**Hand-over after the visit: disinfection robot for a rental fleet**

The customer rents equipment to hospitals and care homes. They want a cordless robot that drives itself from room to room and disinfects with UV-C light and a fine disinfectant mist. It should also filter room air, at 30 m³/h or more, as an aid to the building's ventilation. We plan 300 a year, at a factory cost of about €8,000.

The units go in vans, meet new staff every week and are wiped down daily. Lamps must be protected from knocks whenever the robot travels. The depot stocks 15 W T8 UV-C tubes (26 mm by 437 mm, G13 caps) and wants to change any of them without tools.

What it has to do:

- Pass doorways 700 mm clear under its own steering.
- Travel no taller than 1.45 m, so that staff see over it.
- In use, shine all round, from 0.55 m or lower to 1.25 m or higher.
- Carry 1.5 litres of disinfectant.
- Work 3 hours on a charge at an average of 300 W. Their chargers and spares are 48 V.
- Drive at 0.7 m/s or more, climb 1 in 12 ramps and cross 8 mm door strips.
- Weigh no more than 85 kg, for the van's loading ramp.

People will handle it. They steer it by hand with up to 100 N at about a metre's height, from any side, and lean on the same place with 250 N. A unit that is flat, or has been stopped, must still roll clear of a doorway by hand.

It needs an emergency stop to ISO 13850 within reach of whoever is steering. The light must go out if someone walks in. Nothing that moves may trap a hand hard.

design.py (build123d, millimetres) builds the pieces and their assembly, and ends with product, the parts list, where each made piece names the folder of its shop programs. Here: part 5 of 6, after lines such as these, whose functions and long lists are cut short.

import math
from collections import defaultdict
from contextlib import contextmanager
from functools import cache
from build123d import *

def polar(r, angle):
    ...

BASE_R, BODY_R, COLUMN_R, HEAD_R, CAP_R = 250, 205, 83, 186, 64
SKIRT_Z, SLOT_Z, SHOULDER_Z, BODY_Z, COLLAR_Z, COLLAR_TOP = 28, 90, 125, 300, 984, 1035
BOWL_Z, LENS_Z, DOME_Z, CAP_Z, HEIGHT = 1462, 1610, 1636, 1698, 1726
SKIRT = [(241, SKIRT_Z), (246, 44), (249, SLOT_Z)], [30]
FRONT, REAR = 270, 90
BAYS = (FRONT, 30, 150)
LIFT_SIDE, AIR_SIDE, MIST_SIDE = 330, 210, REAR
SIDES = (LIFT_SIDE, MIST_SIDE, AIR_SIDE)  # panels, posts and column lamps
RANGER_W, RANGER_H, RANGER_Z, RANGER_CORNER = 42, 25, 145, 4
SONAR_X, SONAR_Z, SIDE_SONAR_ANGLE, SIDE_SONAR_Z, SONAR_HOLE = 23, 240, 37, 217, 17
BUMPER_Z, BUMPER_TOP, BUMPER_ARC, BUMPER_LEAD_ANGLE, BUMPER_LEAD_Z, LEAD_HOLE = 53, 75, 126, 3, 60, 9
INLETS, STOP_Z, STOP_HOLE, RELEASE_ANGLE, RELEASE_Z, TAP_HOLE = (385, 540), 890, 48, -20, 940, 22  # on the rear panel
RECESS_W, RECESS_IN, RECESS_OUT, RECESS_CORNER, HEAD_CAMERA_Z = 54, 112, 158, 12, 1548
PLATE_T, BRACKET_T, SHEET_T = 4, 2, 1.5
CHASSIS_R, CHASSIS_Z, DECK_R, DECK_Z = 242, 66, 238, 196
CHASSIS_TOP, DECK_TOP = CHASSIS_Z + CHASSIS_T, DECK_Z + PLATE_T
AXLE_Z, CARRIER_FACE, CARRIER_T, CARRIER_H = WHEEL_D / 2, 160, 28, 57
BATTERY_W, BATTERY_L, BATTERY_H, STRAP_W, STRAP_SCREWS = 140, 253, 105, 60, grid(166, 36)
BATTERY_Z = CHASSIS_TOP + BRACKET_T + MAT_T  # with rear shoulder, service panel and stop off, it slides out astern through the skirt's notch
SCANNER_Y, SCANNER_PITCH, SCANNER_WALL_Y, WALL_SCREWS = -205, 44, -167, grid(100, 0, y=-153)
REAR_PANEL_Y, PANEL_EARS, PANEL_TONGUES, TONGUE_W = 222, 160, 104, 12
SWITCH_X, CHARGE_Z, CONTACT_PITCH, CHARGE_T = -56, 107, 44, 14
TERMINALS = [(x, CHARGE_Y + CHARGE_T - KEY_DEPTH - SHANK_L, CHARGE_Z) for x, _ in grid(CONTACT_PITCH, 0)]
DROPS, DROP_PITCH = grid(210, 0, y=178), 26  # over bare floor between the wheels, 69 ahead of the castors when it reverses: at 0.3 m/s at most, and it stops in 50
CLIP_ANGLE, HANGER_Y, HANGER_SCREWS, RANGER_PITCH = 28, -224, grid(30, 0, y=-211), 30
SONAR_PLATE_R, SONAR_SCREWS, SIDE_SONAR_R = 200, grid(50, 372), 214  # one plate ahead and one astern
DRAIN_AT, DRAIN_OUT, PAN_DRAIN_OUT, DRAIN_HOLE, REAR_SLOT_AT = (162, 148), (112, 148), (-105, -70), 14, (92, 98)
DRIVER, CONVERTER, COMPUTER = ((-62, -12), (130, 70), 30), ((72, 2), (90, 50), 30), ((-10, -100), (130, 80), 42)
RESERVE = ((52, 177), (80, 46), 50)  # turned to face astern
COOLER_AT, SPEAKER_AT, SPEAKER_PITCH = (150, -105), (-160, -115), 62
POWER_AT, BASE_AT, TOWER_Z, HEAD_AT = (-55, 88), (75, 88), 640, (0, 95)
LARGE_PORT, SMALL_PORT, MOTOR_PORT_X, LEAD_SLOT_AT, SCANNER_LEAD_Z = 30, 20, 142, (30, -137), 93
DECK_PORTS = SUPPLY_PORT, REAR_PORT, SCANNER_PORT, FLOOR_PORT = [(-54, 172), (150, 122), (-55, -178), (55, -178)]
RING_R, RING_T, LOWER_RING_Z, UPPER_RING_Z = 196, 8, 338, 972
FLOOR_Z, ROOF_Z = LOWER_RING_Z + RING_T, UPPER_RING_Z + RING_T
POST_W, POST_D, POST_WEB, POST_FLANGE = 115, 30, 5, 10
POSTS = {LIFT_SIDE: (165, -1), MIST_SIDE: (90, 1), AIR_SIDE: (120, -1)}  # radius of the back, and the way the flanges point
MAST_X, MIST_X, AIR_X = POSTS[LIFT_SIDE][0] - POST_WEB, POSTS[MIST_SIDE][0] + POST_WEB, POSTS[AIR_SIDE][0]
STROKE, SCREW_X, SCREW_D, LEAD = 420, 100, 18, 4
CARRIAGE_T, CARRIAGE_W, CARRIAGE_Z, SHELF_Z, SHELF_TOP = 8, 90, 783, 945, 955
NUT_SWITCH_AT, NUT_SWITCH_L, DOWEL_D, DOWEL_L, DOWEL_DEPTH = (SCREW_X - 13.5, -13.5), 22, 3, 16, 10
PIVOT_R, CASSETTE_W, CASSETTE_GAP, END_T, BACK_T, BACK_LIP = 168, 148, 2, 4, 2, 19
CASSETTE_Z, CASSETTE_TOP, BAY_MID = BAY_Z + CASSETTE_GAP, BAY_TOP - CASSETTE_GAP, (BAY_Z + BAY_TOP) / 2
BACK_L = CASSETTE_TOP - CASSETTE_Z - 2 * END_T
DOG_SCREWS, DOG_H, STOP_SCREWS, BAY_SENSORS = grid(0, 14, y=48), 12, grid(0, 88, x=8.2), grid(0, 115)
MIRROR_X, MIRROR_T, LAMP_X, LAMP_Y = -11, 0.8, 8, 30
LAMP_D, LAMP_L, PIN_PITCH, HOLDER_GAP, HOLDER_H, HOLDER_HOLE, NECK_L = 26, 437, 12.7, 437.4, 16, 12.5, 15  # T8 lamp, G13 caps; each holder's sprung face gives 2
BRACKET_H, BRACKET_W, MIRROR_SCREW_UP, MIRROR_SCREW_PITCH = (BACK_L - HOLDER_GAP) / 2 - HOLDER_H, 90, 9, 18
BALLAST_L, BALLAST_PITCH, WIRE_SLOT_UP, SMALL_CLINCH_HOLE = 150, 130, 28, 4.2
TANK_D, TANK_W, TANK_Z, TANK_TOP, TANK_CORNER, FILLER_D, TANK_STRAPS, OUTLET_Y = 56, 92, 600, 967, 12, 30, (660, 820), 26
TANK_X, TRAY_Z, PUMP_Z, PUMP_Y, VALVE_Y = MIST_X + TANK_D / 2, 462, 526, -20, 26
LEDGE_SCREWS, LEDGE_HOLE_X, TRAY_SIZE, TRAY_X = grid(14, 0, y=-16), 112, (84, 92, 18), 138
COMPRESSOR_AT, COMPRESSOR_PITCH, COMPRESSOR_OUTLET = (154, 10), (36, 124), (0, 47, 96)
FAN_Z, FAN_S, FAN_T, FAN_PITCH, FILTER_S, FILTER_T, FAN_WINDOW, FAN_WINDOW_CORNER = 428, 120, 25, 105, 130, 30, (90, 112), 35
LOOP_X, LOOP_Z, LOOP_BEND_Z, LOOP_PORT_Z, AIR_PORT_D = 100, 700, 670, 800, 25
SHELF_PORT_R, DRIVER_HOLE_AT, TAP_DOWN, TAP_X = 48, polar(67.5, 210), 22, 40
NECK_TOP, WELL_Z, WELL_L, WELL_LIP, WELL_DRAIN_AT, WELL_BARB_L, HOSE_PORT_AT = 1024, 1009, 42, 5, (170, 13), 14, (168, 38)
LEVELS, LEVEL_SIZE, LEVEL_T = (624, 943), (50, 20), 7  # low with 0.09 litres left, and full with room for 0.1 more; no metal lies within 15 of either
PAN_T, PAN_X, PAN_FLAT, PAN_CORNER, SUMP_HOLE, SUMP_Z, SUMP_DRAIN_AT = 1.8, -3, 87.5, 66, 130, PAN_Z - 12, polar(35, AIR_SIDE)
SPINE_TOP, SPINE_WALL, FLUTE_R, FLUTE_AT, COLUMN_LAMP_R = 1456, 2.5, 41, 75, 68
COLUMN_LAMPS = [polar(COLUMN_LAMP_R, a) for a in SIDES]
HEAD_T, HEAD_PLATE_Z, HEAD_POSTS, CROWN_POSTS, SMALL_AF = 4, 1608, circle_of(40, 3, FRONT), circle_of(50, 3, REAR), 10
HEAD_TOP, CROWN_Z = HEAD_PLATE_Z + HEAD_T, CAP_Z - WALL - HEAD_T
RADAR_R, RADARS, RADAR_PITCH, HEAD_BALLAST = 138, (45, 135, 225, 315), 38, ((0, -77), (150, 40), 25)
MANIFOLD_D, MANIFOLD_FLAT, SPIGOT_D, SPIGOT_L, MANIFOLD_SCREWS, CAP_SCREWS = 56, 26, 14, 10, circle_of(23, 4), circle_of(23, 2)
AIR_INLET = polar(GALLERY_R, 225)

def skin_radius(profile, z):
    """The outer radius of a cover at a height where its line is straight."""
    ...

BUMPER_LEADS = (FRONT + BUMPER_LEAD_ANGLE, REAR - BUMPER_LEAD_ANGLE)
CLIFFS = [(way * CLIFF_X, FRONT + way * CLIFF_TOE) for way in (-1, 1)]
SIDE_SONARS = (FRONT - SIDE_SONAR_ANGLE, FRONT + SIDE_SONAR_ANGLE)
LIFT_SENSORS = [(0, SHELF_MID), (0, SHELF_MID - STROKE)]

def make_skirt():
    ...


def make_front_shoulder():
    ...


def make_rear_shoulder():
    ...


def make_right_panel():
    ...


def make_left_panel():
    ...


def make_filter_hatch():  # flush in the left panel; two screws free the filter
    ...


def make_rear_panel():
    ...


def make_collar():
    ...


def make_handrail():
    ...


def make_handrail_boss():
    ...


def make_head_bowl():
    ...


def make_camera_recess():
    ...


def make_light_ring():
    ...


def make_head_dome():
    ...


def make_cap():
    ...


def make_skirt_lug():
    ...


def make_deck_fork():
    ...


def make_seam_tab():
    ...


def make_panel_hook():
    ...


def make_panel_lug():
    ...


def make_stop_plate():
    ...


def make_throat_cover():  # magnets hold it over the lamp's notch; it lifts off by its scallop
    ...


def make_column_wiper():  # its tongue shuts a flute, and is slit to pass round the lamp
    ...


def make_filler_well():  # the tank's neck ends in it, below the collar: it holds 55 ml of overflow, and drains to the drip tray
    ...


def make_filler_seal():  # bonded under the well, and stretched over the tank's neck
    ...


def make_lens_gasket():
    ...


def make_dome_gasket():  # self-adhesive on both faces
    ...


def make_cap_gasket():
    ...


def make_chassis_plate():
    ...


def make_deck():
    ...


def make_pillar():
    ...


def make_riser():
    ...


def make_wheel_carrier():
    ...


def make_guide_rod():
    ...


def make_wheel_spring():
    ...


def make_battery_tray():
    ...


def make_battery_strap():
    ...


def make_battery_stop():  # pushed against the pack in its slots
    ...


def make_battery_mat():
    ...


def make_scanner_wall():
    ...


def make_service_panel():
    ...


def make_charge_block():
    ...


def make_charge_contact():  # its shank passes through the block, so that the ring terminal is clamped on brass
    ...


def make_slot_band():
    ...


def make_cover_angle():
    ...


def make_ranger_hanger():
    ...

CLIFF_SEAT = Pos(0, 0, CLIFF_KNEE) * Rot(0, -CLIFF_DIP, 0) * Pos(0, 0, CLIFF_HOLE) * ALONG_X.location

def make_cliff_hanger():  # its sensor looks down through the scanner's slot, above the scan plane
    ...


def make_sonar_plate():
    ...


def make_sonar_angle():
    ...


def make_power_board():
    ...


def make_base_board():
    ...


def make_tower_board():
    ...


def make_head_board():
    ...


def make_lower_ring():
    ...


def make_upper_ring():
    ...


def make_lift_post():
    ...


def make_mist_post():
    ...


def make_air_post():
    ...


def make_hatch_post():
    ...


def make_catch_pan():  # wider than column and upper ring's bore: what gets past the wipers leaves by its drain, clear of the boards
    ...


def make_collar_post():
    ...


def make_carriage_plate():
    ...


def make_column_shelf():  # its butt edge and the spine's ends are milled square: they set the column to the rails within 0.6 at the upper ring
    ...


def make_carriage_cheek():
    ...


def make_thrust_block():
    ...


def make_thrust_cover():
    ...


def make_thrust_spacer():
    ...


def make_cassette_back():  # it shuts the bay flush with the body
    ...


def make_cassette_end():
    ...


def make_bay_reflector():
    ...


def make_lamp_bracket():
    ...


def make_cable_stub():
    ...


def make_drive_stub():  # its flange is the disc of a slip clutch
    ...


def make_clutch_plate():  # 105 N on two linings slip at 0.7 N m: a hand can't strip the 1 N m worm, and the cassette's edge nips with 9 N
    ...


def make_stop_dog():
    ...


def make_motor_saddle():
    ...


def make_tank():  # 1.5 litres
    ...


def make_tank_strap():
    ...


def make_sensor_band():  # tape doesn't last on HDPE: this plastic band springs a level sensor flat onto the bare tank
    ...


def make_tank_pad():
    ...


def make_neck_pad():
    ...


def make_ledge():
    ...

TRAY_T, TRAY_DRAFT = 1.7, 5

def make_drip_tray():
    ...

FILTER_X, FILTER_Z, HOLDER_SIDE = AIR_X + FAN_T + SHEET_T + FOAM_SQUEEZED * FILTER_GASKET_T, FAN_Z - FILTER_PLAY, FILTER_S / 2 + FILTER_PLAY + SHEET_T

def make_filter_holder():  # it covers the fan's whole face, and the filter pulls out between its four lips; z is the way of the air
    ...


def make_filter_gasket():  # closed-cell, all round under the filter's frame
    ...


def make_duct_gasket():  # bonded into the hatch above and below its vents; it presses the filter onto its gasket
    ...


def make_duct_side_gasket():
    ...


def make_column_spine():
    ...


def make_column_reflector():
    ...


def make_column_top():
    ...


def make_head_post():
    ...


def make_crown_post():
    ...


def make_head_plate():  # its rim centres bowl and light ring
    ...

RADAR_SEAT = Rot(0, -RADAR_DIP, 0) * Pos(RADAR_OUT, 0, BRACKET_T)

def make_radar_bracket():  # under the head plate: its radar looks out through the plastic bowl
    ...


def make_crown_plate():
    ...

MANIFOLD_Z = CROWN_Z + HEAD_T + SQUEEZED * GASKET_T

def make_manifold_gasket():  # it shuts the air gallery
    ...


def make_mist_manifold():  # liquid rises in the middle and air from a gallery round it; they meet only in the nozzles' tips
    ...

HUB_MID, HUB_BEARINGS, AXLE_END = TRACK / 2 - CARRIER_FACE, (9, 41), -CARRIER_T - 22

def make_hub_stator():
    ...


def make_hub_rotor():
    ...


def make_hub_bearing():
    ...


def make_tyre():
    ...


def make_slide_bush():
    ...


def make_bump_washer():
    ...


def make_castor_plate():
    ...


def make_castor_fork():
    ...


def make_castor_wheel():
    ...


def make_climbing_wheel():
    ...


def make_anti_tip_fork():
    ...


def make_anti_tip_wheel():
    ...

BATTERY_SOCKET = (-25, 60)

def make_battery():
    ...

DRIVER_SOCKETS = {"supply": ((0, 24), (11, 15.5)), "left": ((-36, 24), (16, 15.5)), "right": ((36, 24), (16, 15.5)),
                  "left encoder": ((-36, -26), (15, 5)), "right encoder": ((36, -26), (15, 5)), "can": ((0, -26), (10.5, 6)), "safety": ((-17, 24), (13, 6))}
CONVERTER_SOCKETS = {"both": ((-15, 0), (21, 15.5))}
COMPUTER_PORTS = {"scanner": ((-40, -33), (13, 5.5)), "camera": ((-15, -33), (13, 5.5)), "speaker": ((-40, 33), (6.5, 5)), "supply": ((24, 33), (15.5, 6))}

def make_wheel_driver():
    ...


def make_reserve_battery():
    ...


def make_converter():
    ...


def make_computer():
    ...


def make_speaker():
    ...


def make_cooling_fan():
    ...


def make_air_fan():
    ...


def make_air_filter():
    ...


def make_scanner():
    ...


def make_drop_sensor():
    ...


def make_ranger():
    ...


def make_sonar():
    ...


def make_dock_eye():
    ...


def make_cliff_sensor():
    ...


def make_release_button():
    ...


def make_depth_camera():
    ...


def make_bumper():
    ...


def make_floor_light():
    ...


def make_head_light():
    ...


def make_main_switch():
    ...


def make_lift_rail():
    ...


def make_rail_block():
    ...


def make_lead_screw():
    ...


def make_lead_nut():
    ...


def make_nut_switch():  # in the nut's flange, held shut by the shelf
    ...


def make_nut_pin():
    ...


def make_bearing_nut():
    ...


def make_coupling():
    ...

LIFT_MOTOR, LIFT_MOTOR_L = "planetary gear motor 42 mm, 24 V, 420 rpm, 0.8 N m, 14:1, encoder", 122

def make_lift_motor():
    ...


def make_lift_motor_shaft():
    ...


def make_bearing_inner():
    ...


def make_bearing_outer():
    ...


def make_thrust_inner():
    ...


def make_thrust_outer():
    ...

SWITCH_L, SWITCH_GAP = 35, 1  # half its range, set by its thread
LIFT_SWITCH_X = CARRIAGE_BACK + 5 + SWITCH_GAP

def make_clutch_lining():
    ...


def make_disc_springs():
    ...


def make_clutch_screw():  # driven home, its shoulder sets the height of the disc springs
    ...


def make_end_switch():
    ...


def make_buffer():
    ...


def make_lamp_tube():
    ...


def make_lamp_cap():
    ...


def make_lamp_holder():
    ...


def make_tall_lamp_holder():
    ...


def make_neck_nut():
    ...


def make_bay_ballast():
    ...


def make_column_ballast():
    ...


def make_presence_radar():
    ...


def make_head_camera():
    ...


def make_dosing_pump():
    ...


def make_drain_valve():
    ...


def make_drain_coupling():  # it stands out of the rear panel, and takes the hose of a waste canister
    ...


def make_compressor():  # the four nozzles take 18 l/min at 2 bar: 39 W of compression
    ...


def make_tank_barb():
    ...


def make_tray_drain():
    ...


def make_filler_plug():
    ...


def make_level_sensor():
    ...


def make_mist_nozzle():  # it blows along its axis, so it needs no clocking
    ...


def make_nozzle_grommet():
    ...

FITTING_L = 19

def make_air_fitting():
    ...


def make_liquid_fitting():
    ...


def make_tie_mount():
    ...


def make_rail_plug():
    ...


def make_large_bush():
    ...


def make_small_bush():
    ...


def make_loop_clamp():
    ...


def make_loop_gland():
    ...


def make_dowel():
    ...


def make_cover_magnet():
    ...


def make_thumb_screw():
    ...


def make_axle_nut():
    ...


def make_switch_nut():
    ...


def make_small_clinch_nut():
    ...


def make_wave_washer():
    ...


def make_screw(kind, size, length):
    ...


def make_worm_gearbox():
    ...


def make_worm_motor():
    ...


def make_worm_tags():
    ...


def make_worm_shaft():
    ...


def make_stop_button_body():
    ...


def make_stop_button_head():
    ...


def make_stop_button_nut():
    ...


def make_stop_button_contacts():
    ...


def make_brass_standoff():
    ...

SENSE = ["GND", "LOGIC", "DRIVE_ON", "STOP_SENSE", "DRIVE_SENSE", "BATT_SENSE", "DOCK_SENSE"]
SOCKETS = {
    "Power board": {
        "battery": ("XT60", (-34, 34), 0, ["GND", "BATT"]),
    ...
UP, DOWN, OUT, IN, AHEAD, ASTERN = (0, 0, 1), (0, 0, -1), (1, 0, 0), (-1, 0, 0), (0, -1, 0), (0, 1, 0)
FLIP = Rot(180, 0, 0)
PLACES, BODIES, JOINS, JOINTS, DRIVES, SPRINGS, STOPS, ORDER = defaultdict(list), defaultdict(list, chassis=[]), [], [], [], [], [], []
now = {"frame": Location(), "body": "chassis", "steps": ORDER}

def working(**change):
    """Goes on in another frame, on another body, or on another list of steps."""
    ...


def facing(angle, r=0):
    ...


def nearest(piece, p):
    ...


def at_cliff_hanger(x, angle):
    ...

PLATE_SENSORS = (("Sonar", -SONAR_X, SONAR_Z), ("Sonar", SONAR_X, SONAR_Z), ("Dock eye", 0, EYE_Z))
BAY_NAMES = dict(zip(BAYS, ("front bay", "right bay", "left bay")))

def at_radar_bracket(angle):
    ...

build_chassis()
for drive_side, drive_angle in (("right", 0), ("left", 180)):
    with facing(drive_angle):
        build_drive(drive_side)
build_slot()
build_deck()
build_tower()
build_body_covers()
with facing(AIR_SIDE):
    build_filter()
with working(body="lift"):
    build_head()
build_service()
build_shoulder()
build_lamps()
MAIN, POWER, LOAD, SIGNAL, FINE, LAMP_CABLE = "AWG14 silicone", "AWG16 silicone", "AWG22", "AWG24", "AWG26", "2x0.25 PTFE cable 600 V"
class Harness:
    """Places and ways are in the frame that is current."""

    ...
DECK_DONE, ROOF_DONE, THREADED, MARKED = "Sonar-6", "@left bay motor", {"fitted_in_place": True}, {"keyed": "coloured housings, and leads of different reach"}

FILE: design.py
def wire_supply():
    x, y = SUPPLY_PORT
    h = Harness("Battery", "Thumb screw-1")
    board_end = h.socket("Power board", "battery")
    pack = h.end("Battery-1", (BATTERY_SOCKET[0], BATTERY_L / 2, BATTERY_Z + BATTERY_SOCKET[1]), ASTERN, "XT60", row=OUT)
    h.run(pack, (-40, 164, 150), (x - 5, y - 5, DECK_Z), h.tie("Riser", (-73, 147, 250), UP), (-78, 132, 278), board_end)
    h.feed(board_end, 1, 2, pack, MAIN, 12)

    h = Harness("Main switch", "Thumb screw-1")
    board_end, switch = h.socket("Power board", "switch", **MARKED), h.end("Main switch-1", (SWITCH_X, REAR_PANEL_Y - 22, CHARGE_Z), AHEAD, "spade 6.3", row=OUT, pitch=12)
    h.run(switch, (x - 3, y - 3, 130), (x - 3, y + 5, DECK_Z), (-48, 160, 255), board_end, cover="twisted")
    h.feed(board_end, 1, 2, switch, POWER, 12)

    h = Harness("Dock", "@charge contacts")  # its rings go under the screws on the bench
    board_end = h.socket("Power board", "dock", after="@service panel", **MARKED)
    tie = h.mount("Service panel-1", (0, REAR_PANEL_Y - SHEET_T, 158), AHEAD, UP, 5)
    for pin, at in enumerate(TERMINALS, 1):
        ring = h.end(nearest("Cap screw M5x8", at), at, UP, "ring M5", row=AHEAD)
        h.run(ring, tie)
        h.feed(board_end, pin, 1, ring, POWER, 8)
    h.run(tie, (-10, 204, 178), (x + 20, y + 10, 172), (x + 6, y, DECK_TOP), (-32, 148, 255), board_end)

    h = Harness("Wheel driver", DECK_DONE)
    board_end, unit = h.socket("Power board", "driver", **MARKED), h.plug("Wheel driver", DRIVER, DRIVER_SOCKETS, "supply", "pluggable 5.08 2")
    h.run(board_end, (-62, 33, 265), unit)
    h.feed(board_end, 1, 2, unit, POWER, 6.3)

    h = Harness("Converter", DECK_DONE)
    unit = h.plug("Converter", CONVERTER, CONVERTER_SOCKETS, "both", "pluggable 5.08 4")
    for board_end, over, amps, to in ((h.socket("Power board", "converter", **MARKED), (20, 28, 272), 5.3, 1), (h.socket("Base board", "supply", **MARKED), (56, 27, 268), 10, 3)):
        h.run(board_end, over, unit)
        h.feed(board_end, 1, 2, unit, POWER, amps, to)

    h = Harness("Sense", DECK_DONE)
    power, base = h.socket("Power board", "sense"), h.socket("Base board", "sense")
    h.run(power, (20, 88, 245), base)
    h.feed(power, 1, len(SENSE), base, SIGNAL)

    h = Harness("Driver safety", DECK_DONE)
    board_end, unit = h.socket("Power board", "safety"), h.plug("Wheel driver", DRIVER, DRIVER_SOCKETS, "safety", "JST XH 4")
    h.run(board_end, (-82, 33, 255), unit)
    for pin, amps in enumerate((1, 0.05, 0.05, 1), 1):
        h.feed(board_end, pin, 1, unit, SIGNAL, amps, pin)

    h = Harness("Reserve", DECK_DONE)
    (x, y), _, height = RESERVE
    with facing(REAR):
        board_end, pack = h.socket("Power board", "reserve"), h.end("Reserve battery-1", (x + 14, y - 15, DECK_TOP + height), UP)
    h.run(pack, (-130, 66, 268), board_end, cover="twisted")
    h.feed(board_end, 1, 2, pack, LOAD, 1)


def wire_drives():
    for k, (side, way) in enumerate((("right", 1), ("left", -1)), 1):
        h = Harness(side.capitalize() + " motor", DECK_DONE)
        motor, tie = h.end(f"Hub stator-{k}", (way * (CARRIER_FACE + AXLE_END), 0, AXLE_Z), (-way, 0, 0)), h.tie("Riser", (way * 158, 0, 245), UP)
        h.run(motor, (way * 86, 0, 110), (way * 95, 0, 150), (way * 130, 0, 172), (way * MOTOR_PORT_X, 0, DECK_Z), tie, cover="braid")
        phases = h.plug("Wheel driver", DRIVER, DRIVER_SOCKETS, side, "pluggable 5.08 3", **THREADED, **MARKED)
        encoder = h.plug("Wheel driver", DRIVER, DRIVER_SOCKETS, side + " encoder", "JST PH 6", **THREADED, **MARKED)
        h.run(tie, *[(120, 6, 292), (10, 10, 292)] if way > 0 else [(-128, 8, 282)], phases, cover="twisted")
        h.run(tie, *[(120, -10, 280), (10, -25, 275)] if way > 0 else [(-128, -22, 275)], encoder, cover="twisted")
        for pin, net in enumerate("UVW", 1):
            h.wire(f"{side} {net}", f"{motor}.{pin}", f"{phases}.{pin}", "AWG18 silicone", 5)
        for pin, net in enumerate(("5V", "0V", "data +", "data -", "brake +", "brake -"), 1):
            h.wire(f"{side} {net}", f"{motor}.{3 + pin}", f"{encoder}.{pin}", FINE + " flex", 0.5 if "brake" in net else 0.05)
    h = Harness("Driver bus", DECK_DONE)
    board_end, unit = h.socket("Base board", "driver bus"), h.plug("Wheel driver", DRIVER, DRIVER_SOCKETS, "can", "JST XH 3")
    h.run(board_end, (70, 36, 245), (25, 35, 225), h.mount("Deck-1", (15, 0, DECK_TOP), UP, AHEAD, 3), (5, -45, 235), (-40, -48, 258), unit, cover="twisted")
    h.feed(board_end, 1, 3, unit, SIGNAL)


def wire_computer():
    port = lambda title, by, **more: h.plug("Computer", COMPUTER, COMPUTER_PORTS, title, by, **more)
    h = Harness("Computer", DECK_DONE)
    board_end, unit = h.socket("Base board", "computer"), port("supply", "JST XH 5")
    h.run(board_end, (80, 30, 252), (84, -22, 246), h.mount("Converter-1", (56, -23, 218), AHEAD, OUT, 4), (28, -45, 262), unit, cover="twisted")
    h.feed(board_end, 1, 2, unit, LOAD, 1.1)
    h.feed(board_end, 3, 3, unit, SIGNAL, to=3)

    h = Harness("Scanner", DECK_DONE)
    h.run(h.end("Scanner-1", (0, SCANNER_Y + 28, SCANNER_LEAD_Z), ASTERN), (-8, -142, 112), (-42, -152, 162), (*SCANNER_PORT, DECK_Z), (-50, -176, 270), (-50, -154, 295), port("scanner", "USB-A"))
    h.cables.append({"kind": "USB cable", "d": 3.5, "from": "Scanner-1", "to": "Computer scanner", "amps": 0.5})

    h = Harness("Depth camera", "@tower")
    h.run(h.end("Depth camera-1", (-20, -182, 310), ASTERN), (-24, -145, 302), port("camera", "USB-A"))
    h.cables.append({"kind": "USB cable", "d": 4, "from": "Depth camera-1", "to": "Computer camera", "amps": 0.7})

    h = Harness("Speaker", DECK_DONE)
    h.run(h.end("Speaker-1", (*SPEAKER_AT, DECK_TOP + 28), UP), (-135, -102, 260), (-75, -75, 268), port("speaker", "JST PH 2"), cover="twisted")
    for pin in (1, 2):
        h.wire(f"audio {pin}", f"Speaker-1.{pin}", f"Computer speaker.{pin}", SIGNAL, 0.8)


def bumper_lead(h, k):
    with facing(BUMPER_LEADS[k - 1]):
        return h.end(f"Bumper-{k}", (skin_radius(SKIRT, BUMPER_LEAD_Z), 0, BUMPER_LEAD_Z), IN, "JST GH 2", row=ASTERN)


def neck_plug(h, piece, y, z):
    return h.end(nearest(piece, (0, y, z)), (-NECK_L, y, z), IN, "JST GH 3", row=ASTERN, **MARKED)


def wire_sensors():
    h = Harness("Front sensors", DECK_DONE)
    sonars, floor, fan = (h.socket("Base board", title) for title in ("sonars", "floor", "fan"))
    left, front, corner, right = (h.mount("Deck-1", (x, y, DECK_TOP), UP, along, d) for x, y, along, d in ((-20, -152, OUT, 2), (25, -152, OUT, 4), (88, -100, ASTERN, 6.5), (132, 25, ASTERN, 7)))
    h.run(left, front, (66, -135, 220), corner, (122, -30, 214), right, cover="braid")
    for board_end, over in ((sonars, (134, 85, 240)), (floor, (132, 62, 238)), (fan, (122, 50, 245))):
        h.run(right, over, board_end)
    leads = []
    for angle in SIDE_SONARS:
        with facing(angle, SIDE_SONAR_R):
            leads.append(neck_plug(h, "Sonar", 0, SIDE_SONAR_Z))
    h.run(leads[0], (-105, -152, 216), (-85, -160, 214), (-55, -152, 210), left)
    h.run(leads[1], corner)
    for piece, x, z in PLATE_SENSORS:
        with facing(FRONT, SONAR_PLATE_R):
            leads.append(neck_plug(h, piece, x, z))
        h.run(leads[-1], (x / 3, -158, 228), front)
    for k, lead in enumerate(leads):
        h.cable(sonars, 3 * k + 1, 3, lead)
    h.run(h.end("Cooling fan-1", (COOLER_AT[0] - 18, COOLER_AT[1] + 30, DECK_TOP + 18), ASTERN), (124, -10, 220), right)
    h.cable(fan, 1, 2, "Cooling fan-1", 0.1)

    under, pillar = h.mount("Chassis plate-1", (16, -162, CHASSIS_Z), DOWN, ASTERN, 3), h.tie("Pillar", (85, -135, 135), UP)
    with facing(BUMPER_LEADS[0]):
        light = h.end("Floor light-1", (236.5, 0, SKIRT_Z + 5), IN, "JST PH 2", row=ASTERN)
    bumper, ranger = bumper_lead(h, 1), h.end("Ranger-1", (0, HANGER_Y, RANGER_Z), ASTERN, "JST GH 4", row=OUT)
    drops = []
    for k, cliff in enumerate(CLIFFS, 1):
        with at_cliff_hanger(*cliff), working(frame=now["frame"] * CLIFF_SEAT):
            drops.append(h.end(f"Cliff sensor-{k}", (0, 0, -NECK_L), DOWN, "JST GH 3", row=OUT))
    h.run(light, under)
    h.run(bumper, (10, -212, 58), under)
    h.run(under, (20, -144, 58), (*LEAD_SLOT_AT, CHASSIS_TOP), (60, -137, 100), pillar)
    h.run(drops[0], (-88, -166, 156), (-70, -152, 135), h.mount("Scanner wall-1", (-40, SCANNER_WALL_Y + SHEET_T, 115), ASTERN, OUT, 2.5), (60, -150, 105), pillar)
    h.run(drops[1], (92, -166, 156), (100, -150, 130), (92, -140, 108), pillar)
    h.run(pillar, (66, -165, 175), (*FLOOR_PORT, DECK_Z), (62, -160, 228), corner, cover="braid")
    h.run(ranger, (35, -188, 165), (FLOOR_PORT[0] - 4, FLOOR_PORT[1], DECK_Z), (58, -160, 234), corner, cover="twisted")
    h.cable(floor, 1, 2, light, 0.3)
    for first, count, lead in ((3, 2, bumper), (5, 3, drops[0]), (8, 3, drops[1]), (11, 4, ranger)):
        h.cable(floor, first, count, lead)

    h = Harness("Rear sensors", DECK_DONE)
    board_end, pillar, bumper = h.socket("Base board", "rear"), h.tie("Pillar", (85, 116, 125), UP), bumper_lead(h, 2)
    drops = [h.end(f"Drop sensor-{k}", (x, y - 8, CHASSIS_Z - 8), AHEAD, "JST PH 3", row=OUT) for k, (x, y) in enumerate(DROPS, 1)]
    across, under = h.mount("Chassis plate-1", (-50, 150, CHASSIS_Z), DOWN, OUT, 2.5), h.mount("Chassis plate-1", (40, 130, CHASSIS_Z), DOWN, ASTERN, 4)
    h.run(drops[0], (-90, 150, 58), across, (22, 152, 58), under)
    h.run(drops[1], (85, 150, 56), (55, 152, 57), under)
    h.run(bumper, (10, 205, 58), under)
    h.run(under, (48, 104, 56), (REAR_SLOT_AT[0] - 18, REAR_SLOT_AT[1], 54), (*REAR_SLOT_AT, CHASSIS_TOP), pillar, cover="braid")
    h.run(pillar, (135, 124, 175), (*REAR_PORT, DECK_Z), (146, 138, 218), h.mount("Deck-1", (118, 147, DECK_TOP), UP, OUT, 3), (85, 132, 236), board_end, cover="braid")
    for first, count, lead in ((1, 3, drops[0]), (4, 3, drops[1]), (7, 2, bumper)):
        h.cable(board_end, first, count, lead)

    h = Harness("Rear sonars", DECK_DONE)
    board_end, tie = h.socket("Base board", "rear sonars"), h.mount("Deck-1", (42, 152, DECK_TOP), UP, OUT, 4)
    h.run(tie, (66, 144, 238), board_end)
    for k, (piece, y, z) in enumerate(PLATE_SENSORS):
        with facing(REAR, SONAR_PLATE_R):
            lead = neck_plug(h, piece, y, z)
        h.run(lead, (-y / 3, 158, 228), tie)
        h.cable(board_end, 3 * k + 1, 3, lead)


def tower_socket(h, title, hold, **more):
    """A branch from a hold to a socket of the Tower board, in the frame of the air post."""
    name, (y, z) = h.socket("Tower board", title, **more), SOCKETS["Tower board"][title][1]
    h.run(hold, (178, y, TOWER_Z + z + math.copysign(25, h.holds[hold]["at"][2] - TOWER_Z)), name, cover="twisted" if title == "bus" else "ties")
    return name


def wire_main_loom():
    h = Harness("Main loom", "@tower")
    rear, corner, left = h.tie("Riser", (85, 160, 312), UP), h.mount("Lower ring-1", (-45, 135, LOWER_RING_Z), DOWN, OUT, 6), h.mount("Lower ring-1", (-146, 8, LOWER_RING_Z), DOWN, AHEAD, 8)
    supply, bus, coil = h.socket("Base board", "tower", **MARKED), h.socket("Base board", "tower bus"), h.socket("Power board", "stop")
    overhead = h.mount("Lower ring-1", (-25, 82, LOWER_RING_Z), DOWN, OUT, 6)
    h.run(supply, (28, 74, 310), overhead)
    h.run(bus, (26, 98, 310), overhead, cover="twisted")
    h.run(overhead, (-120, 55, 326), left, cover="braid")
    h.run(rear, (68, 156, 286), (20, 130, 300), corner, (-112, 95, 322), left, cover="braid")
    h.run(corner, (-105, 115, 300), coil)
    with facing(AIR_SIDE):
        top = h.mount("Filter holder-1", (161, -HOLDER_SIDE, 468), AHEAD, UP, 9)
        h.run(left, (148, -62, 322), (164, -70, FLOOR_Z), top, cover="braid")
        inlet, node, stop = (tower_socket(h, title, top) for title in ("supply", "bus", "stop"))
        mist, air = (tower_socket(h, title, top, **THREADED) for title in ("mist", "compressor"))
    with facing(MIST_SIDE):
        lower, upper = (h.mount(f"Tank strap-{k}", (138, -POST_W / 2 - SHEET_T, z), AHEAD, UP, 6) for k, z in enumerate(TANK_STRAPS, 1))
        fork = h.hold((166, -68, 465), UP)
        into, back = (h.end("Stop button contacts-1", (169, 0, STOP_Z + 19 * way[2]), way, "ferrule", name, ASTERN, pitch=10) for way, name in ((UP, "stop in"), (DOWN, "stop out")))
        h.run(into, (165, -25, 938), (145, -62, 890), upper)
        h.run(back, (172, -18, 842), (158, -50, 862), upper)
        with facing(MIST_SIDE + RELEASE_ANGLE, BODY_R):
            release = h.end("Release button-1", (-NECK_L, 0, RELEASE_Z), IN, "JST PH 2", row=ASTERN)
        h.run(release, (160, -62, 925), (175, -70, 880), upper)
        h.run(upper, lower, (158, -65, 575), fork, (167, -71, FLOOR_Z), rear, cover="braid")
        compressor = h.end("Compressor-1", (COMPRESSOR_AT[0], -46, FLOOR_Z + 65), AHEAD, "JST VH 2", row=OUT)
        pump = h.end("Dosing pump-1", (134, PUMP_Y - 15, PUMP_Z), AHEAD, "JST XH 2", row=OUT)
        valve = h.end("Drain valve-1", (MIST_X + 70, VALVE_Y, PUMP_Z), OUT, "JST XA 2", row=UP)
        low, full = (h.end(f"Level sensor-{k}", (MIST_X + TANK_D + 4, -18, z - LEVEL_SIZE[1] / 2), DOWN, "JST PH 3", row=ASTERN) for k, z in enumerate(LEVELS, 1))
        h.run(compressor, (160, -72, 385), (162, -67, FLOOR_Z), rear)
        h.run(pump, (150, -60, 510), fork)
        h.run(valve, (184, 10, 520), (180, -45, 505), fork)
        h.run(low, (175, -50, 570), fork)
        h.run(full, (156, -45, 885), upper)
    h.feed(supply, 1, 2, inlet, POWER, 8)
    h.feed(bus, 1, 3, node, SIGNAL)
    h.feed(air, 1, 2, compressor, "AWG18 silicone", 6.3)
    for first, lead in ((1, pump), (3, valve)):
        h.feed(mist, first, 2, lead, LOAD, 0.2)
    for first, lead in ((5, low), (8, full)):
        h.cable(mist, first, 3, lead)
    h.feed(coil, 3, 1, stop, SIGNAL, to=3)
    h.feed(coil, 4, 2, release, SIGNAL, 1)
    for channel, relay in enumerate((coil, stop), 1):
        for pin, terminal in enumerate((into, back), 1):
            h.feed(relay, pin, 1, terminal, SIGNAL, to=channel)

    h = Harness("Air fan", "Tower board-1")
    with facing(AIR_SIDE):
        board_end, unit = h.socket("Tower board", "fan"), h.end("Air fan-1", (AIR_X + 20, -54, FAN_Z + FAN_S / 2), UP)
        h.run(unit, (146, -54, 540), (158, -46, 575), board_end)
    h.feed(board_end, 1, 2, unit, SIGNAL, 0.5)


BALLAST_X, REFLECTOR_BACK = MIRROR_X - MIRROR_T - 10, MIRROR_X - MIRROR_T


def wire_cassette(k, name):
    for end, way, title in ((Pos(0, 0, CASSETTE_Z), DOWN, "lower"), (Pos(0, 0, CASSETTE_TOP) * FLIP, UP, "upper")):
        h = Harness(f"{name.capitalize()} {title}", f"@{name} upper holders")
        with working(frame=now["frame"] * end * Pos(0, 0, END_T)):
            ballast = h.end(f"Bay ballast-{k}", (BALLAST_X, -6, (BACK_L - BALLAST_L) / 2), DOWN, "spring", row=ASTERN, pitch=3.5)
            tape = h.hold((REFLECTOR_BACK - 2, -3, 110), UP, by="tape", on=f"Bay reflector-{k}")
            h.run(ballast, tape)
            for n, y in enumerate((-LAMP_Y, LAMP_Y)):
                at = (LAMP_X, y, BRACKET_H - NECK_L)
                holder = h.end(nearest("Lamp holder", at), at, DOWN)
                h.run(tape, (-22, y / 3, 50), (MIRROR_X, y / 2.5, WIRE_SLOT_UP), holder)
                h.filament(ballast, n, holder)


def wire_lift_and_lamps():
    h = Harness("Lift and lamps", "@left bay cassette")
    riser = h.tie("Riser", (-97, -143, 316), UP)
    with facing(AIR_SIDE):
        top = h.mount("Filter holder-1", (161, HOLDER_SIDE, 468), ASTERN, UP, 8)
        h.run(riser, (162, 70, FLOOR_Z), top, cover="braid")
        lamps, lift = (tower_socket(h, title, top, **THREADED) for title in ("lamps", "lift"))
    under = []
    for k, (bay, side) in enumerate(zip(BAYS, (-1, -1, 1)), 1):
        on_bench = {"after": f"@{BAY_NAMES[bay]} upper holders"}
        with facing(bay, PIVOT_R):  # the feed twists along the pivot's bore
            under.append(h.mount("Lower ring-1", (-20, 42 * side, LOWER_RING_Z), DOWN, ASTERN, 7 if k == 1 else 3.5))
            ballast = h.end(f"Bay ballast-{k}", (BALLAST_X, 8, BAY_MID - BALLAST_L / 2), DOWN, "spring", row=ASTERN, pitch=3.5, **on_bench)
            relief = h.mount(f"Bay reflector-{k}", (REFLECTOR_BACK, 10, 510), IN, UP, 3.5, **on_bench)
            h.run(under[-1], (-6, 12 * side, 318), (0, 0, LOWER_RING_Z - 3), (0, 0, CASSETTE_Z + 12), (MIRROR_X, 0, CASSETTE_Z + END_T + WIRE_SLOT_UP), (-26, 3, 420), relief, cover="braid")
            h.run(relief, ballast)
        h.feed(lamps, 2 * k - 1, 2, ballast, "AWG20 flex", 1.4)
    h.run(riser, (-82, -128, 285), (-66, -138, 320), under[0])
    h.run(riser, (-115, -115, 288), (-135, -40, 322), under[2])
    with facing(LIFT_SIDE):
        beside = h.mount("Lower ring-1", (130, -34, LOWER_RING_Z), DOWN, ASTERN, 6)
        h.run(under[0], (85, -110, 328), beside, (125, 40, 328), under[1], cover="braid")
        motor = h.end("Lift motor-1", (SCREW_X + 19, 0, LOWER_RING_Z - LIFT_MOTOR_L + 8), OUT)
        h.run(beside, (136, 0, 310), (138, 0, 245), motor)
        back = POSTS[LIFT_SIDE][0]
        low, middle, high = (h.mount("Lift post-1", (back, y, z), OUT, UP, 3) for y, z in ((0, 460), (12, 720), (0, 890)))
        switches = [h.end(f"End switch-{k}", (LIFT_SWITCH_X + SWITCH_L, y, z), OUT) for k, (y, z) in enumerate(LIFT_SENSORS, 1)]
        h.run(beside, (150, -4, 316), (176, 0, 320), (181, 0, FLOOR_Z), low, (174, 14, 530), middle, high, (188, 0, 935), switches[0], cover="braid")
        h.run(low, (188, 0, 515), switches[1])
    h.feed(lift, 1, 2, motor, LOAD, 2)
    h.cable(lift, 3, 4, motor, to=3)
    for k, switch in enumerate(switches):
        h.cable(lift, 7 + 3 * k, 3, switch)


def wire_roof():
    h = Harness("Roof", ROOF_DONE)
    with facing(AIR_SIDE):
        low, high = (h.mount("Air post-1", (AIR_X, y, z), OUT, UP, 9) for y, z in ((28, 800), (10, 890)))
        h.run(high, low, cover="braid")
        plugs = [tower_socket(h, f"bay {k}", low, **MARKED) for k in (1, 2, 3)]
    holds = []
    for k, (bay, side, plug) in enumerate(zip(BAYS, (-1, -1, 1), plugs), 1):
        with facing(bay):
            holds.append(h.mount("Upper ring-1", (120, 50 * side, ROOF_Z), UP, ASTERN, 6 if k == 1 else 4))
            tags = h.end(f"Worm tags-{k}", (PIVOT_R - 67, 0, ROOF_Z + 25), DOWN, "solder", row=ASTERN, pitch=16)
            h.run(holds[-1], (106, 14 * side, ROOF_Z + 6), tags)
            h.cable(plug, 1, 2, tags, 0.15)
            for n, (_, y) in enumerate(reversed(BAY_SENSORS)):
                at = (PIVOT_R, y, CASSETTE_TOP + DOG_H + SWITCH_GAP + SWITCH_L)
                switch = h.end(nearest("End switch", at), at, UP)
                way = [(130, 28 * side, ROOF_Z + 18)] if y * side > 0 else [(124, 0, ROOF_Z + 6), (128, -30 * side, ROOF_Z + 12)]
                h.run(holds[-1], *way, (156, 0.85 * y, ROOF_Z + 40), switch)
                h.cable(plug, 3 + 3 * n, 3, switch)
    with facing(AIR_SIDE):
        for hold, side in ((holds[0], 1), (holds[2], -1)):
            h.run(high, (150, 4 * side, UPPER_RING_Z), (146, 25 * side, ROOF_Z + 22), hold, cover="braid")
    with facing(LIFT_SIDE):
        h.run(holds[0], (58, -100, ROOF_Z + 6), h.mount("Upper ring-1", (128, 0, ROOF_Z), UP, ASTERN, 4), holds[1], cover="braid")

def wire_loop():
    h = Harness("Head loop", ROOF_DONE)
    hanger, post_tie = h.hold((0, 0, SHELF_Z - 12), DOWN, by="Loop gland-1"), h.tie("Head post", (0, -29.5, 1530), UP)
    with facing(AIR_SIDE):
        foot, board_end = h.hold((LOOP_X, 0, LOOP_Z), DOWN, by="Loop clamp-1"), h.socket("Tower board", "head")
        h.run(board_end, (168, -44, 700), h.mount("Air post-1", (AIR_X, -30, 772), OUT, UP, 4.5), (136, -12, 803), (AIR_X - 2, 0, LOOP_PORT_Z + 2), (LOOP_X + 4, 6, 770), foot, cover="twisted")
        h.run(foot, (LOOP_X, 0, LOOP_BEND_Z), (LOOP_X / 2, 0, LOOP_BEND_Z - LOOP_X / 2), (0, 0, LOOP_BEND_Z), hanger, cover="spiral")
        inside = [h.mount("Air post-1", (AIR_X - POST_WEB, 0, z), IN, UP, 10) for z in (952, 835)]
        roof = h.mount("Upper ring-1", (172, -56, ROOF_Z), UP, ASTERN, 9)
        h.run(roof, (160, -12, ROOF_Z + 34), (122, 0, ROOF_Z + 36), (LOOP_X + 3, 0, ROOF_Z), *inside, foot)
    h.run(hanger, (0, -8, SPINE_TOP), post_tie, cover="braid")
    with facing(LIFT_SIDE):
        switch = h.end("Nut switch-1", (*NUT_SWITCH_AT, SHELF_Z - NUT_SWITCH_L), DOWN)
        h.run(hanger, (8, -4, SHELF_TOP + 22), (18, -8, SHELF_Z), (45, -16, SHELF_Z - 40), (76, -15, SHELF_Z - 44), switch, cover="twisted")
    h.feed(board_end, 7, 2, switch, FINE + " flex")
    with facing(BAYS[2], PIVOT_R):
        gearbox = h.mount("Worm gearbox-3", (14.5, 0, ROOF_Z + 28), OUT, ASTERN, 10)
    with facing(MIST_SIDE):
        lower, upper = (h.mount(f"Tank strap-{k}", (138, POST_W / 2 + SHEET_T, z), ASTERN, UP, 9) for k, z in enumerate(TANK_STRAPS, 1))
        air, liquid = h.end("Compressor-1", Vector(*COMPRESSOR_AT, FLOOR_Z + 15) + COMPRESSOR_OUTLET, UP, "fitting"), h.end("Dosing pump-1", (MIST_X + 66, PUMP_Y + 8, PUMP_Z + 28), UP, "fitting")
        h.run(air, (152, 60, 520), (144, 68, 600), lower)
        h.run(liquid, (168, 10, 580), (150, 66, 604), lower)
        around = [(*polar(192, a), ROOF_Z + 28) for a in (25, 45, 75, 88)]
        h.run(lower, upper, (170, 56, 915), (*HOSE_PORT_AT, UPPER_RING_Z), *around[:2], gearbox, *around[2:], roof, cover="ties")
    head = h.socket("Head board", "loop", after="@crown", **THREADED)
    h.run(post_tie, (-14, 4, HEAD_TOP), (-22, 45, 1655), head, cover="twisted")
    h.run(post_tie, (-8, -12, HEAD_TOP), h.end("Air fitting-1", (*AIR_INLET, CROWN_Z - FITTING_L), DOWN, "fitting", after="@crown"))
    h.run(post_tie, (4, -6, HEAD_TOP), h.end("Liquid fitting-1", (0, 0, MANIFOLD_Z - SPIGOT_L - FITTING_L), DOWN, "fitting", after="@crown"))
    for first, amps in ((1, 0.4), (3, 0.05), (5, 2.1)):
        h.feed(board_end, first, 2, head, LOAD + " flex", amps, first)
    h.cables.extend([{"kind": "PU hose 6x4", "d": 6, "from": air, "to": "Air fitting-1"}, {"kind": "PE hose 4x2.5", "d": 4, "from": liquid, "to": "Liquid fitting-1"}])


def wire_hoses():
    def hose(name, after, d, start, *via, end):
        h = Harness(name, after)
        first, last = (h.end(*place) for place in (start, end))
        h.run(first, *via, last)
        h.cables.append({"kind": f"silicone hose {d}x{d - 2}", "d": d, "from": first, "to": last})

    with facing(MIST_SIDE):
        hose("Suction", "@tank", 5, ("Tank barb-1", (TANK_X, -OUTLET_Y, TANK_Z - 14), DOWN, "fitting"), end=("Dosing pump-1", (MIST_X + 56, -OUTLET_Y, PUMP_Z + 27), IN, "fitting"))
        hose("Dump", "@tank", 6, ("Tank barb-2", (TANK_X, OUTLET_Y, TANK_Z - 14), DOWN, "fitting"), end=("Drain valve-1", (TANK_X, VALVE_Y, PUMP_Z + 26), UP, "fitting"))
        h = Harness("Overflow", ROOF_DONE)
        well, tray = h.end("Filler well-1", (*WELL_DRAIN_AT, WELL_Z - WELL_BARB_L), DOWN, "fitting"), h.end("Tray drain-2", (LEDGE_HOLE_X - 2, 2, TRAY_Z + TRAY_T + 4.5), UP, "open")
        lower, upper = (h.mount(f"Tank strap-{k}", (MIST_X + TANK_D + SHEET_T, 18, z), OUT, UP, 8) for k, z in enumerate(TANK_STRAPS, 1))
        last = h.mount("Mist post-1", (MIST_X, 4, PUMP_Z - 16), OUT, UP, 8, after="Tray drain-2")  # tied before pump and valve flank it
        h.run(well, (*WELL_DRAIN_AT, UPPER_RING_Z), (180, 36, STOP_Z + 20), upper, lower, (165, 16, LEVELS[0]), (138, 7, 568), last, tray)
        h.cables.append({"kind": "silicone hose 8x6", "d": 8, "from": well, "to": tray})
    # Only leaks and overflow go these ways; the tank is emptied through the drain coupling.
    hose("Drain", "@tower", 8, ("Tray drain-2", (0, LEDGE_HOLE_X, TRAY_Z + TRAY_T - 22), DOWN, "fitting"), (0, LEDGE_HOLE_X, LOWER_RING_Z), (14, 150, 306), (80, 180, 280), (140, 160, 245), (*DRAIN_AT, DECK_Z),
         end=("Chassis plate-1", (*DRAIN_OUT, CHASSIS_Z - 2), UP, "open"))
    hose("Pan drain", "@tower", 8, ("Tray drain-1", (*SUMP_DRAIN_AT, SUMP_Z + PAN_T - 22), DOWN, "fitting"), (-68, -45, 280), (*PAN_DRAIN_OUT, 240), (*PAN_DRAIN_OUT, DECK_Z),
         end=("Chassis plate-1", (*PAN_DRAIN_OUT, CHASSIS_Z - 2), UP, "open"))


def wire_head():
    z, (x, y) = HEAD_TOP + 12, (HEAD_BALLAST[1][0] / 2 - 11, HEAD_BALLAST[0][1])
    h = Harness("Column feed", "Head board-1")
    board_end, ballast = h.socket("Head board", "ballast"), h.end("Column ballast-1", (-x, y, z), IN)
    h.run(ballast, (-80, -55, z), h.mount("Head plate-1", (-50, 12, HEAD_TOP), UP, ASTERN, 3), (-48, 65, 1648), board_end)
    h.feed(board_end, 1, 2, ballast, LOAD, 2.1)

    h = Harness("Radars", "Head board-1")
    board_end = h.socket("Head board", "radars")
    for k, angle in enumerate(RADARS):
        with at_radar_bracket(angle), working(frame=now["frame"] * RADAR_SEAT):
            radar = h.end(f"Presence radar-{k + 1}", (-5, 0, 18), IN, "JST GH 3", row=ASTERN)
        side, end = (math.copysign(1, v) for v in polar(1, angle))
        under = h.mount("Head plate-1", (side * 80, end * 50, HEAD_PLATE_Z), DOWN, ASTERN, 2.5)
        h.run(radar, under, (side * 92, end * 18, HEAD_PLATE_Z), (side * 85, 45, 1640), (side * 25, 112, 1655), board_end)
        h.cable(board_end, 3 * k + 1, 3, radar, 0.08)

    h = Harness("Head light", "Head board-1")
    board_end = h.socket("Head board", "light")
    with facing(62):
        light = h.end("Head light-1", (170, 0, HEAD_TOP + 5), IN)
    h.run(light, (56, 116, 1645), board_end)
    h.cable(board_end, 1, 2, light, 0.25)

    h = Harness("Head camera", "@head plate")
    board_end, camera = h.socket("Head board", "camera"), h.end("Head camera-1", (0, 18 - RECESS_IN, HEAD_CAMERA_Z), ASTERN)
    h.run(camera, (12, -70, 1565), h.mount("Head plate-1", (48, -45, HEAD_PLATE_Z), DOWN, OUT, 2.5), (85, -5, HEAD_PLATE_Z), (50, 50, 1652), board_end)
    h.cable(board_end, 1, 4, camera, 0.2)

    terminals = lambda h, along, **more: h.end("Column ballast-1", (x, y + along, z), OUT, "spring", row=ASTERN, pitch=3, **more)
    h = Harness("Column lamps", "@column")  # while the shelf is open all round
    ballast, post_tie, fork = terminals(h, -9, after="@head plate"), h.tie("Head post", (43.5, 20, 1550), UP), h.hold((16, 12, SHELF_TOP + 110), UP)
    h.run(ballast, (104, -56, 1638), (100, -10, HEAD_PLATE_Z), post_tie, (40, 6, 1515), (14, 4, BOWL_Z), fork, cover="braid")
    for k, side in enumerate(SIDES):
        with facing(side):
            lower = h.end(f"Tall lamp holder-{k + 1}", (COLUMN_LAMP_R, 0, SHELF_TOP - NECK_L), DOWN, "spring", row=ASTERN, pitch=3.5)
            h.run(fork, (*polar(SHELF_PORT_R - 22, 60), SHELF_TOP + 50), (*polar(SHELF_PORT_R, 60), SHELF_Z), (*polar(56, 28), SHELF_Z - 24), lower)
        h.filament(ballast, k, lower)

    for k, (lamp_at, tie_at) in enumerate(zip(COLUMN_LAMPS, ((7.5, -40, 1540), (38.5, 26.5, 1572), (0, -47.5, 1565)))):
        h, at = Harness(f"Top holder {k + 1}", "@head plate"), (*lamp_at, SPINE_TOP + NECK_L)
        ballast, upper = terminals(h, 3 + 6 * k), h.end(nearest("Lamp holder", at), at, UP)
        h.run(upper, h.tie("Head post", tie_at, UP), (88 - 6 * k, -12, HEAD_PLATE_Z), (94 - 5 * k, -45, 1632), ballast, cover="twisted")
        h.filament(ballast, 0, upper)


wire_supply()
wire_drives()
wire_computer()
wire_sensors()
wire_main_loom()
for bay_number, (bay_angle, bay_name) in enumerate(BAY_NAMES.items(), 1):
    with facing(bay_angle, PIVOT_R):
        wire_cassette(bay_number, bay_name)
wire_lift_and_lamps()
wire_roof()
wire_loop()
wire_hoses()
wire_head()


def copies(piece, shape):
    return [place * shape for place in PLACES[piece]]


if __name__ == "__main__":
    assembly = Compound(children=[
        *copies("Chassis plate", make_chassis_plate()),  # Chassis plate
        *copies("Castor plate", make_castor_plate()),  # Castor plate
        *copies("Castor fork", make_castor_fork()),  # Castor fork
        *copies("Castor wheel", make_castor_wheel()),  # Castor wheel
        *copies("Climbing wheel", make_climbing_wheel()),  # Climbing wheel
        *copies("Anti-tip fork", make_anti_tip_fork()),  # Anti-tip fork
        *copies("Anti-tip wheel", make_anti_tip_wheel()),  # Anti-tip wheel
        *copies("Pillar", make_pillar()),  # Pillar
        *copies("Battery tray", make_battery_tray()),  # Battery tray
        *copies("Battery mat", make_battery_mat()),  # Battery mat
        *copies("Battery strap", make_battery_strap()),  # Battery strap
        *copies("Wheel carrier", make_wheel_carrier()),  # Wheel carrier
        *copies("Slide bush", make_slide_bush()),  # Slide bush
        *copies("Hub stator", make_hub_stator()),  # Hub stator
        *copies("Hub rotor", make_hub_rotor()),  # Hub rotor
        *copies("Tyre", make_tyre()),  # Tyre
        *copies("Hub bearing", make_hub_bearing()),  # Hub bearing
        *copies("Axle nut", make_axle_nut()),  # Axle nut
        *copies("Wheel spring", make_wheel_spring()),  # Wheel spring
        *copies("Guide rod", make_guide_rod()),  # Guide rod
        *copies("Bump washer", make_bump_washer()),  # Bump washer
        *copies("Drop sensor", make_drop_sensor()),  # Drop sensor
        *copies("Scanner wall", make_scanner_wall()),  # Scanner wall
        *copies("Scanner", make_scanner()),  # Scanner
        *copies("Cover angle", make_cover_angle()),  # Cover angle
        *copies("Slot band", make_slot_band()),  # Slot band
        *copies("Skirt", make_skirt()),  # Skirt
        *copies("Floor light", make_floor_light()),  # Floor light
        *copies("Skirt lug", make_skirt_lug()),  # Skirt lug
        *copies("Bumper", make_bumper()),  # Bumper
        *copies("Deck", make_deck()),  # Deck
        *copies("Large bush", make_large_bush()),  # Large bush
        *copies("Small bush", make_small_bush()),  # Small bush
        *copies("Riser", make_riser()),  # Riser
        *copies("Ranger hanger", make_ranger_hanger()),  # Ranger hanger
        *copies("Ranger", make_ranger()),  # Ranger
        *copies("Cliff hanger", make_cliff_hanger()),  # Cliff hanger
        *copies("Cliff sensor", make_cliff_sensor()),  # Cliff sensor
        *copies("Neck nut", make_neck_nut()),  # Neck nut
        *copies("Wheel driver", make_wheel_driver()),  # Wheel driver
        *copies("Converter", make_converter()),  # Converter
        *copies("Computer", make_computer()),  # Computer
        *copies("Reserve battery", make_reserve_battery()),  # Reserve battery
        *copies("Brass standoff", make_brass_standoff()),  # Brass standoff
        *copies("Power board", make_power_board()),  # Power board
        *copies("Base board", make_base_board()),  # Base board
        *copies("Cooling fan", make_cooling_fan()),  # Cooling fan
        *copies("Speaker", make_speaker()),  # Speaker
        *copies("Sonar plate", make_sonar_plate()),  # Sonar plate
        *copies("Sonar angle", make_sonar_angle()),  # Sonar angle
        *copies("Sonar", make_sonar()),  # Sonar
        *copies("Dock eye", make_dock_eye()),  # Dock eye
        *copies("Lower ring", make_lower_ring()),  # Lower ring
        *copies("Bearing inner", make_bearing_inner()),  # Bearing inner
        *copies("Bearing outer", make_bearing_outer()),  # Bearing outer
        *copies("Depth camera", make_depth_camera()),  # Depth camera
        *copies("Lift motor", make_lift_motor()),  # Lift motor
        *copies("Lift motor shaft", make_lift_motor_shaft()),  # Lift motor shaft
        *copies("Buffer", make_buffer()),  # Buffer
        *copies("Coupling", make_coupling()),  # Coupling
        *copies("Thrust spacer", make_thrust_spacer()),  # Thrust spacer
        *copies("Thrust block", make_thrust_block()),  # Thrust block
        *copies("Thrust inner", make_thrust_inner()),  # Thrust inner
        *copies("Thrust outer", make_thrust_outer()),  # Thrust outer
        *copies("Thrust cover", make_thrust_cover()),  # Thrust cover
        *copies("Lead screw", make_lead_screw()),  # Lead screw
        *copies("Bearing nut", make_bearing_nut()),  # Bearing nut
        *copies("Lift post", make_lift_post()),  # Lift post
        *copies("Lift rail", make_lift_rail()),  # Lift rail
        *copies("Rail block", make_rail_block()),  # Rail block
        *copies("Column shelf", make_column_shelf()),  # Column shelf
        *copies("Carriage plate", make_carriage_plate()),  # Carriage plate
        *copies("Carriage cheek", make_carriage_cheek()),  # Carriage cheek
        *copies("Loop gland", make_loop_gland()),  # Loop gland
        *copies("Lead nut", make_lead_nut()),  # Lead nut
        *copies("Nut switch", make_nut_switch()),  # Nut switch
        *copies("Nut pin", make_nut_pin()),  # Nut pin
        *copies("End switch", make_end_switch()),  # End switch
        *copies("Switch nut", make_switch_nut()),  # Switch nut
        *copies("Catch pan", make_catch_pan()),  # Catch pan
        *copies("Tall lamp holder", make_tall_lamp_holder()),  # Tall lamp holder
        *copies("Column spine", make_column_spine()),  # Column spine
        *copies("Column reflector", make_column_reflector()),  # Column reflector
        *copies("Column top", make_column_top()),  # Column top
        *copies("Head post", make_head_post()),  # Head post
        *copies("Compressor", make_compressor()),  # Compressor
        *copies("Mist post", make_mist_post()),  # Mist post
        *copies("Tank pad", make_tank_pad()),  # Tank pad
        *copies("Ledge", make_ledge()),  # Ledge
        *copies("Drip tray", make_drip_tray()),  # Drip tray
        *copies("Tray drain", make_tray_drain()),  # Tray drain
        *copies("Dosing pump", make_dosing_pump()),  # Dosing pump
        *copies("Drain valve", make_drain_valve()),  # Drain valve
        *copies("Drain coupling", make_drain_coupling()),  # Drain coupling
        *copies("Tank", make_tank()),  # Tank
        *copies("Tank barb", make_tank_barb()),  # Tank barb
        *copies("Neck pad", make_neck_pad()),  # Neck pad
        *copies("Tank strap", make_tank_strap()),  # Tank strap
        *copies("Sensor band", make_sensor_band()),  # Sensor band
        *copies("Level sensor", make_level_sensor()),  # Level sensor
        *copies("Air post", make_air_post()),  # Air post
        *copies("Loop clamp", make_loop_clamp()),  # Loop clamp
        *copies("Hatch post", make_hatch_post()),  # Hatch post
        *copies("Air fan", make_air_fan()),  # Air fan
        *copies("Filter holder", make_filter_holder()),  # Filter holder
        *copies("Filter gasket", make_filter_gasket()),  # Filter gasket
        *copies("Tower board", make_tower_board()),  # Tower board
        *copies("Dowel", make_dowel()),  # Dowel
        *copies("Bay reflector", make_bay_reflector()),  # Bay reflector
        *copies("Bay ballast", make_bay_ballast()),  # Bay ballast
        *copies("Lamp bracket", make_lamp_bracket()),  # Lamp bracket
        *copies("Small clinch nut", make_small_clinch_nut()),  # Small clinch nut
        *copies("Lamp holder", make_lamp_holder()),  # Lamp holder
        *copies("Cassette back", make_cassette_back()),  # Cassette back
        *copies("Cassette end", make_cassette_end()),  # Cassette end
        *copies("Cable stub", make_cable_stub()),  # Cable stub
        *copies("Clutch lining", make_clutch_lining()),  # Clutch lining
        *copies("Drive stub", make_drive_stub()),  # Drive stub
        *copies("Clutch plate", make_clutch_plate()),  # Clutch plate
        *copies("Disc springs", make_disc_springs()),  # Disc springs
        *copies("Clutch screw", make_clutch_screw()),  # Clutch screw
        *copies("Stop dog", make_stop_dog()),  # Stop dog
        *copies("Upper ring", make_upper_ring()),  # Upper ring
        *copies("Collar post", make_collar_post()),  # Collar post
        *copies("Motor saddle", make_motor_saddle()),  # Motor saddle
        *copies("Worm gearbox", make_worm_gearbox()),  # Worm gearbox
        *copies("Worm shaft", make_worm_shaft()),  # Worm shaft
        *copies("Worm motor", make_worm_motor()),  # Worm motor
        *copies("Worm tags", make_worm_tags()),  # Worm tags
        *copies("Right panel", make_right_panel()),  # Right panel
        *copies("Panel hook", make_panel_hook()),  # Panel hook
        *copies("Panel lug", make_panel_lug()),  # Panel lug
        *copies("Rear panel", make_rear_panel()),  # Rear panel
        *copies("Stop plate", make_stop_plate()),  # Stop plate
        *copies("Stop button body", make_stop_button_body()),  # Stop button body
        *copies("Stop button head", make_stop_button_head()),  # Stop button head
        *copies("Stop button nut", make_stop_button_nut()),  # Stop button nut
        *copies("Stop button contacts", make_stop_button_contacts()),  # Stop button contacts
        *copies("Release button", make_release_button()),  # Release button
        *copies("Left panel", make_left_panel()),  # Left panel
        *copies("Handrail", make_handrail()),  # Handrail
        *copies("Handrail boss", make_handrail_boss()),  # Handrail boss
        *copies("Rail plug", make_rail_plug()),  # Rail plug
        *copies("Collar", make_collar()),  # Collar
        *copies("Cover magnet", make_cover_magnet()),  # Cover magnet
        *copies("Filler well", make_filler_well()),  # Filler well
        *copies("Filler seal", make_filler_seal()),  # Filler seal
        *copies("Air filter", make_air_filter()),  # Air filter
        *copies("Filter hatch", make_filter_hatch()),  # Filter hatch
        *copies("Duct gasket", make_duct_gasket()),  # Duct gasket
        *copies("Duct side gasket", make_duct_side_gasket()),  # Duct side gasket
        *copies("Head bowl", make_head_bowl()),  # Head bowl
        *copies("Camera recess", make_camera_recess()),  # Camera recess
        *copies("Head camera", make_head_camera()),  # Head camera
        *copies("Head plate", make_head_plate()),  # Head plate
        *copies("Crown post", make_crown_post()),  # Crown post
        *copies("Head light", make_head_light()),  # Head light
        *copies("Radar bracket", make_radar_bracket()),  # Radar bracket
        *copies("Presence radar", make_presence_radar()),  # Presence radar
        *copies("Column ballast", make_column_ballast()),  # Column ballast
        *copies("Head board", make_head_board()),  # Head board
        *copies("Crown plate", make_crown_plate()),  # Crown plate
        *copies("Manifold gasket", make_manifold_gasket()),  # Manifold gasket
        *copies("Mist manifold", make_mist_manifold()),  # Mist manifold
        *copies("Liquid fitting", make_liquid_fitting()),  # Liquid fitting
        *copies("Air fitting", make_air_fitting()),  # Air fitting
        *copies("Light ring", make_light_ring()),  # Light ring
        *copies("Lens gasket", make_lens_gasket()),  # Lens gasket
        *copies("Dome gasket", make_dome_gasket()),  # Dome gasket
        *copies("Head dome", make_head_dome()),  # Head dome
        *copies("Cap gasket", make_cap_gasket()),  # Cap gasket
        *copies("Mist nozzle", make_mist_nozzle()),  # Mist nozzle
        *copies("Cap", make_cap()),  # Cap
        *copies("Nozzle grommet", make_nozzle_grommet()),  # Nozzle grommet
        *copies("Battery", make_battery()),  # Battery
        *copies("Battery stop", make_battery_stop()),  # Battery stop
        *copies("Thumb screw", make_thumb_screw()),  # Thumb screw
        *copies("Service panel", make_service_panel()),  # Service panel
        *copies("Main switch", make_main_switch()),  # Main switch
        *copies("Charge block", make_charge_block()),  # Charge block
        *copies("Charge contact", make_charge_contact()),  # Charge contact
        *copies("Wave washer", make_wave_washer()),  # Wave washer
        *copies("Front shoulder", make_front_shoulder()),  # Front shoulder
        *copies("Deck fork", make_deck_fork()),  # Deck fork
        *copies("Seam tab", make_seam_tab()),  # Seam tab
        *copies("Rear shoulder", make_rear_shoulder()),  # Rear shoulder
        *copies("Lamp tube", make_lamp_tube()),  # Lamp tube
        *copies("Lamp cap", make_lamp_cap()),  # Lamp cap
        *copies("Throat cover", make_throat_cover()),  # Throat cover
        *copies("Column wiper", make_column_wiper()),  # Column wiper
        *copies("Filler plug", make_filler_plug()),  # Filler plug
        *copies("Tie mount", make_tie_mount()),  # Tie mount
        *copies("Button screw M3x12", make_screw("Button", 3, 12)),  # Button screw M3x12
        *copies("Button screw M3x5", make_screw("Button", 3, 5)),  # Button screw M3x5
        *copies("Button screw M3x6", make_screw("Button", 3, 6)),  # Button screw M3x6
        *copies("Button screw M3x8", make_screw("Button", 3, 8)),  # Button screw M3x8
        *copies("Button screw M4x10", make_screw("Button", 4, 10)),  # Button screw M4x10
        *copies("Button screw M4x12", make_screw("Button", 4, 12)),  # Button screw M4x12
        *copies("Button screw M4x6", make_screw("Button", 4, 6)),  # Button screw M4x6
        *copies("Button screw M4x8", make_screw("Button", 4, 8)),  # Button screw M4x8
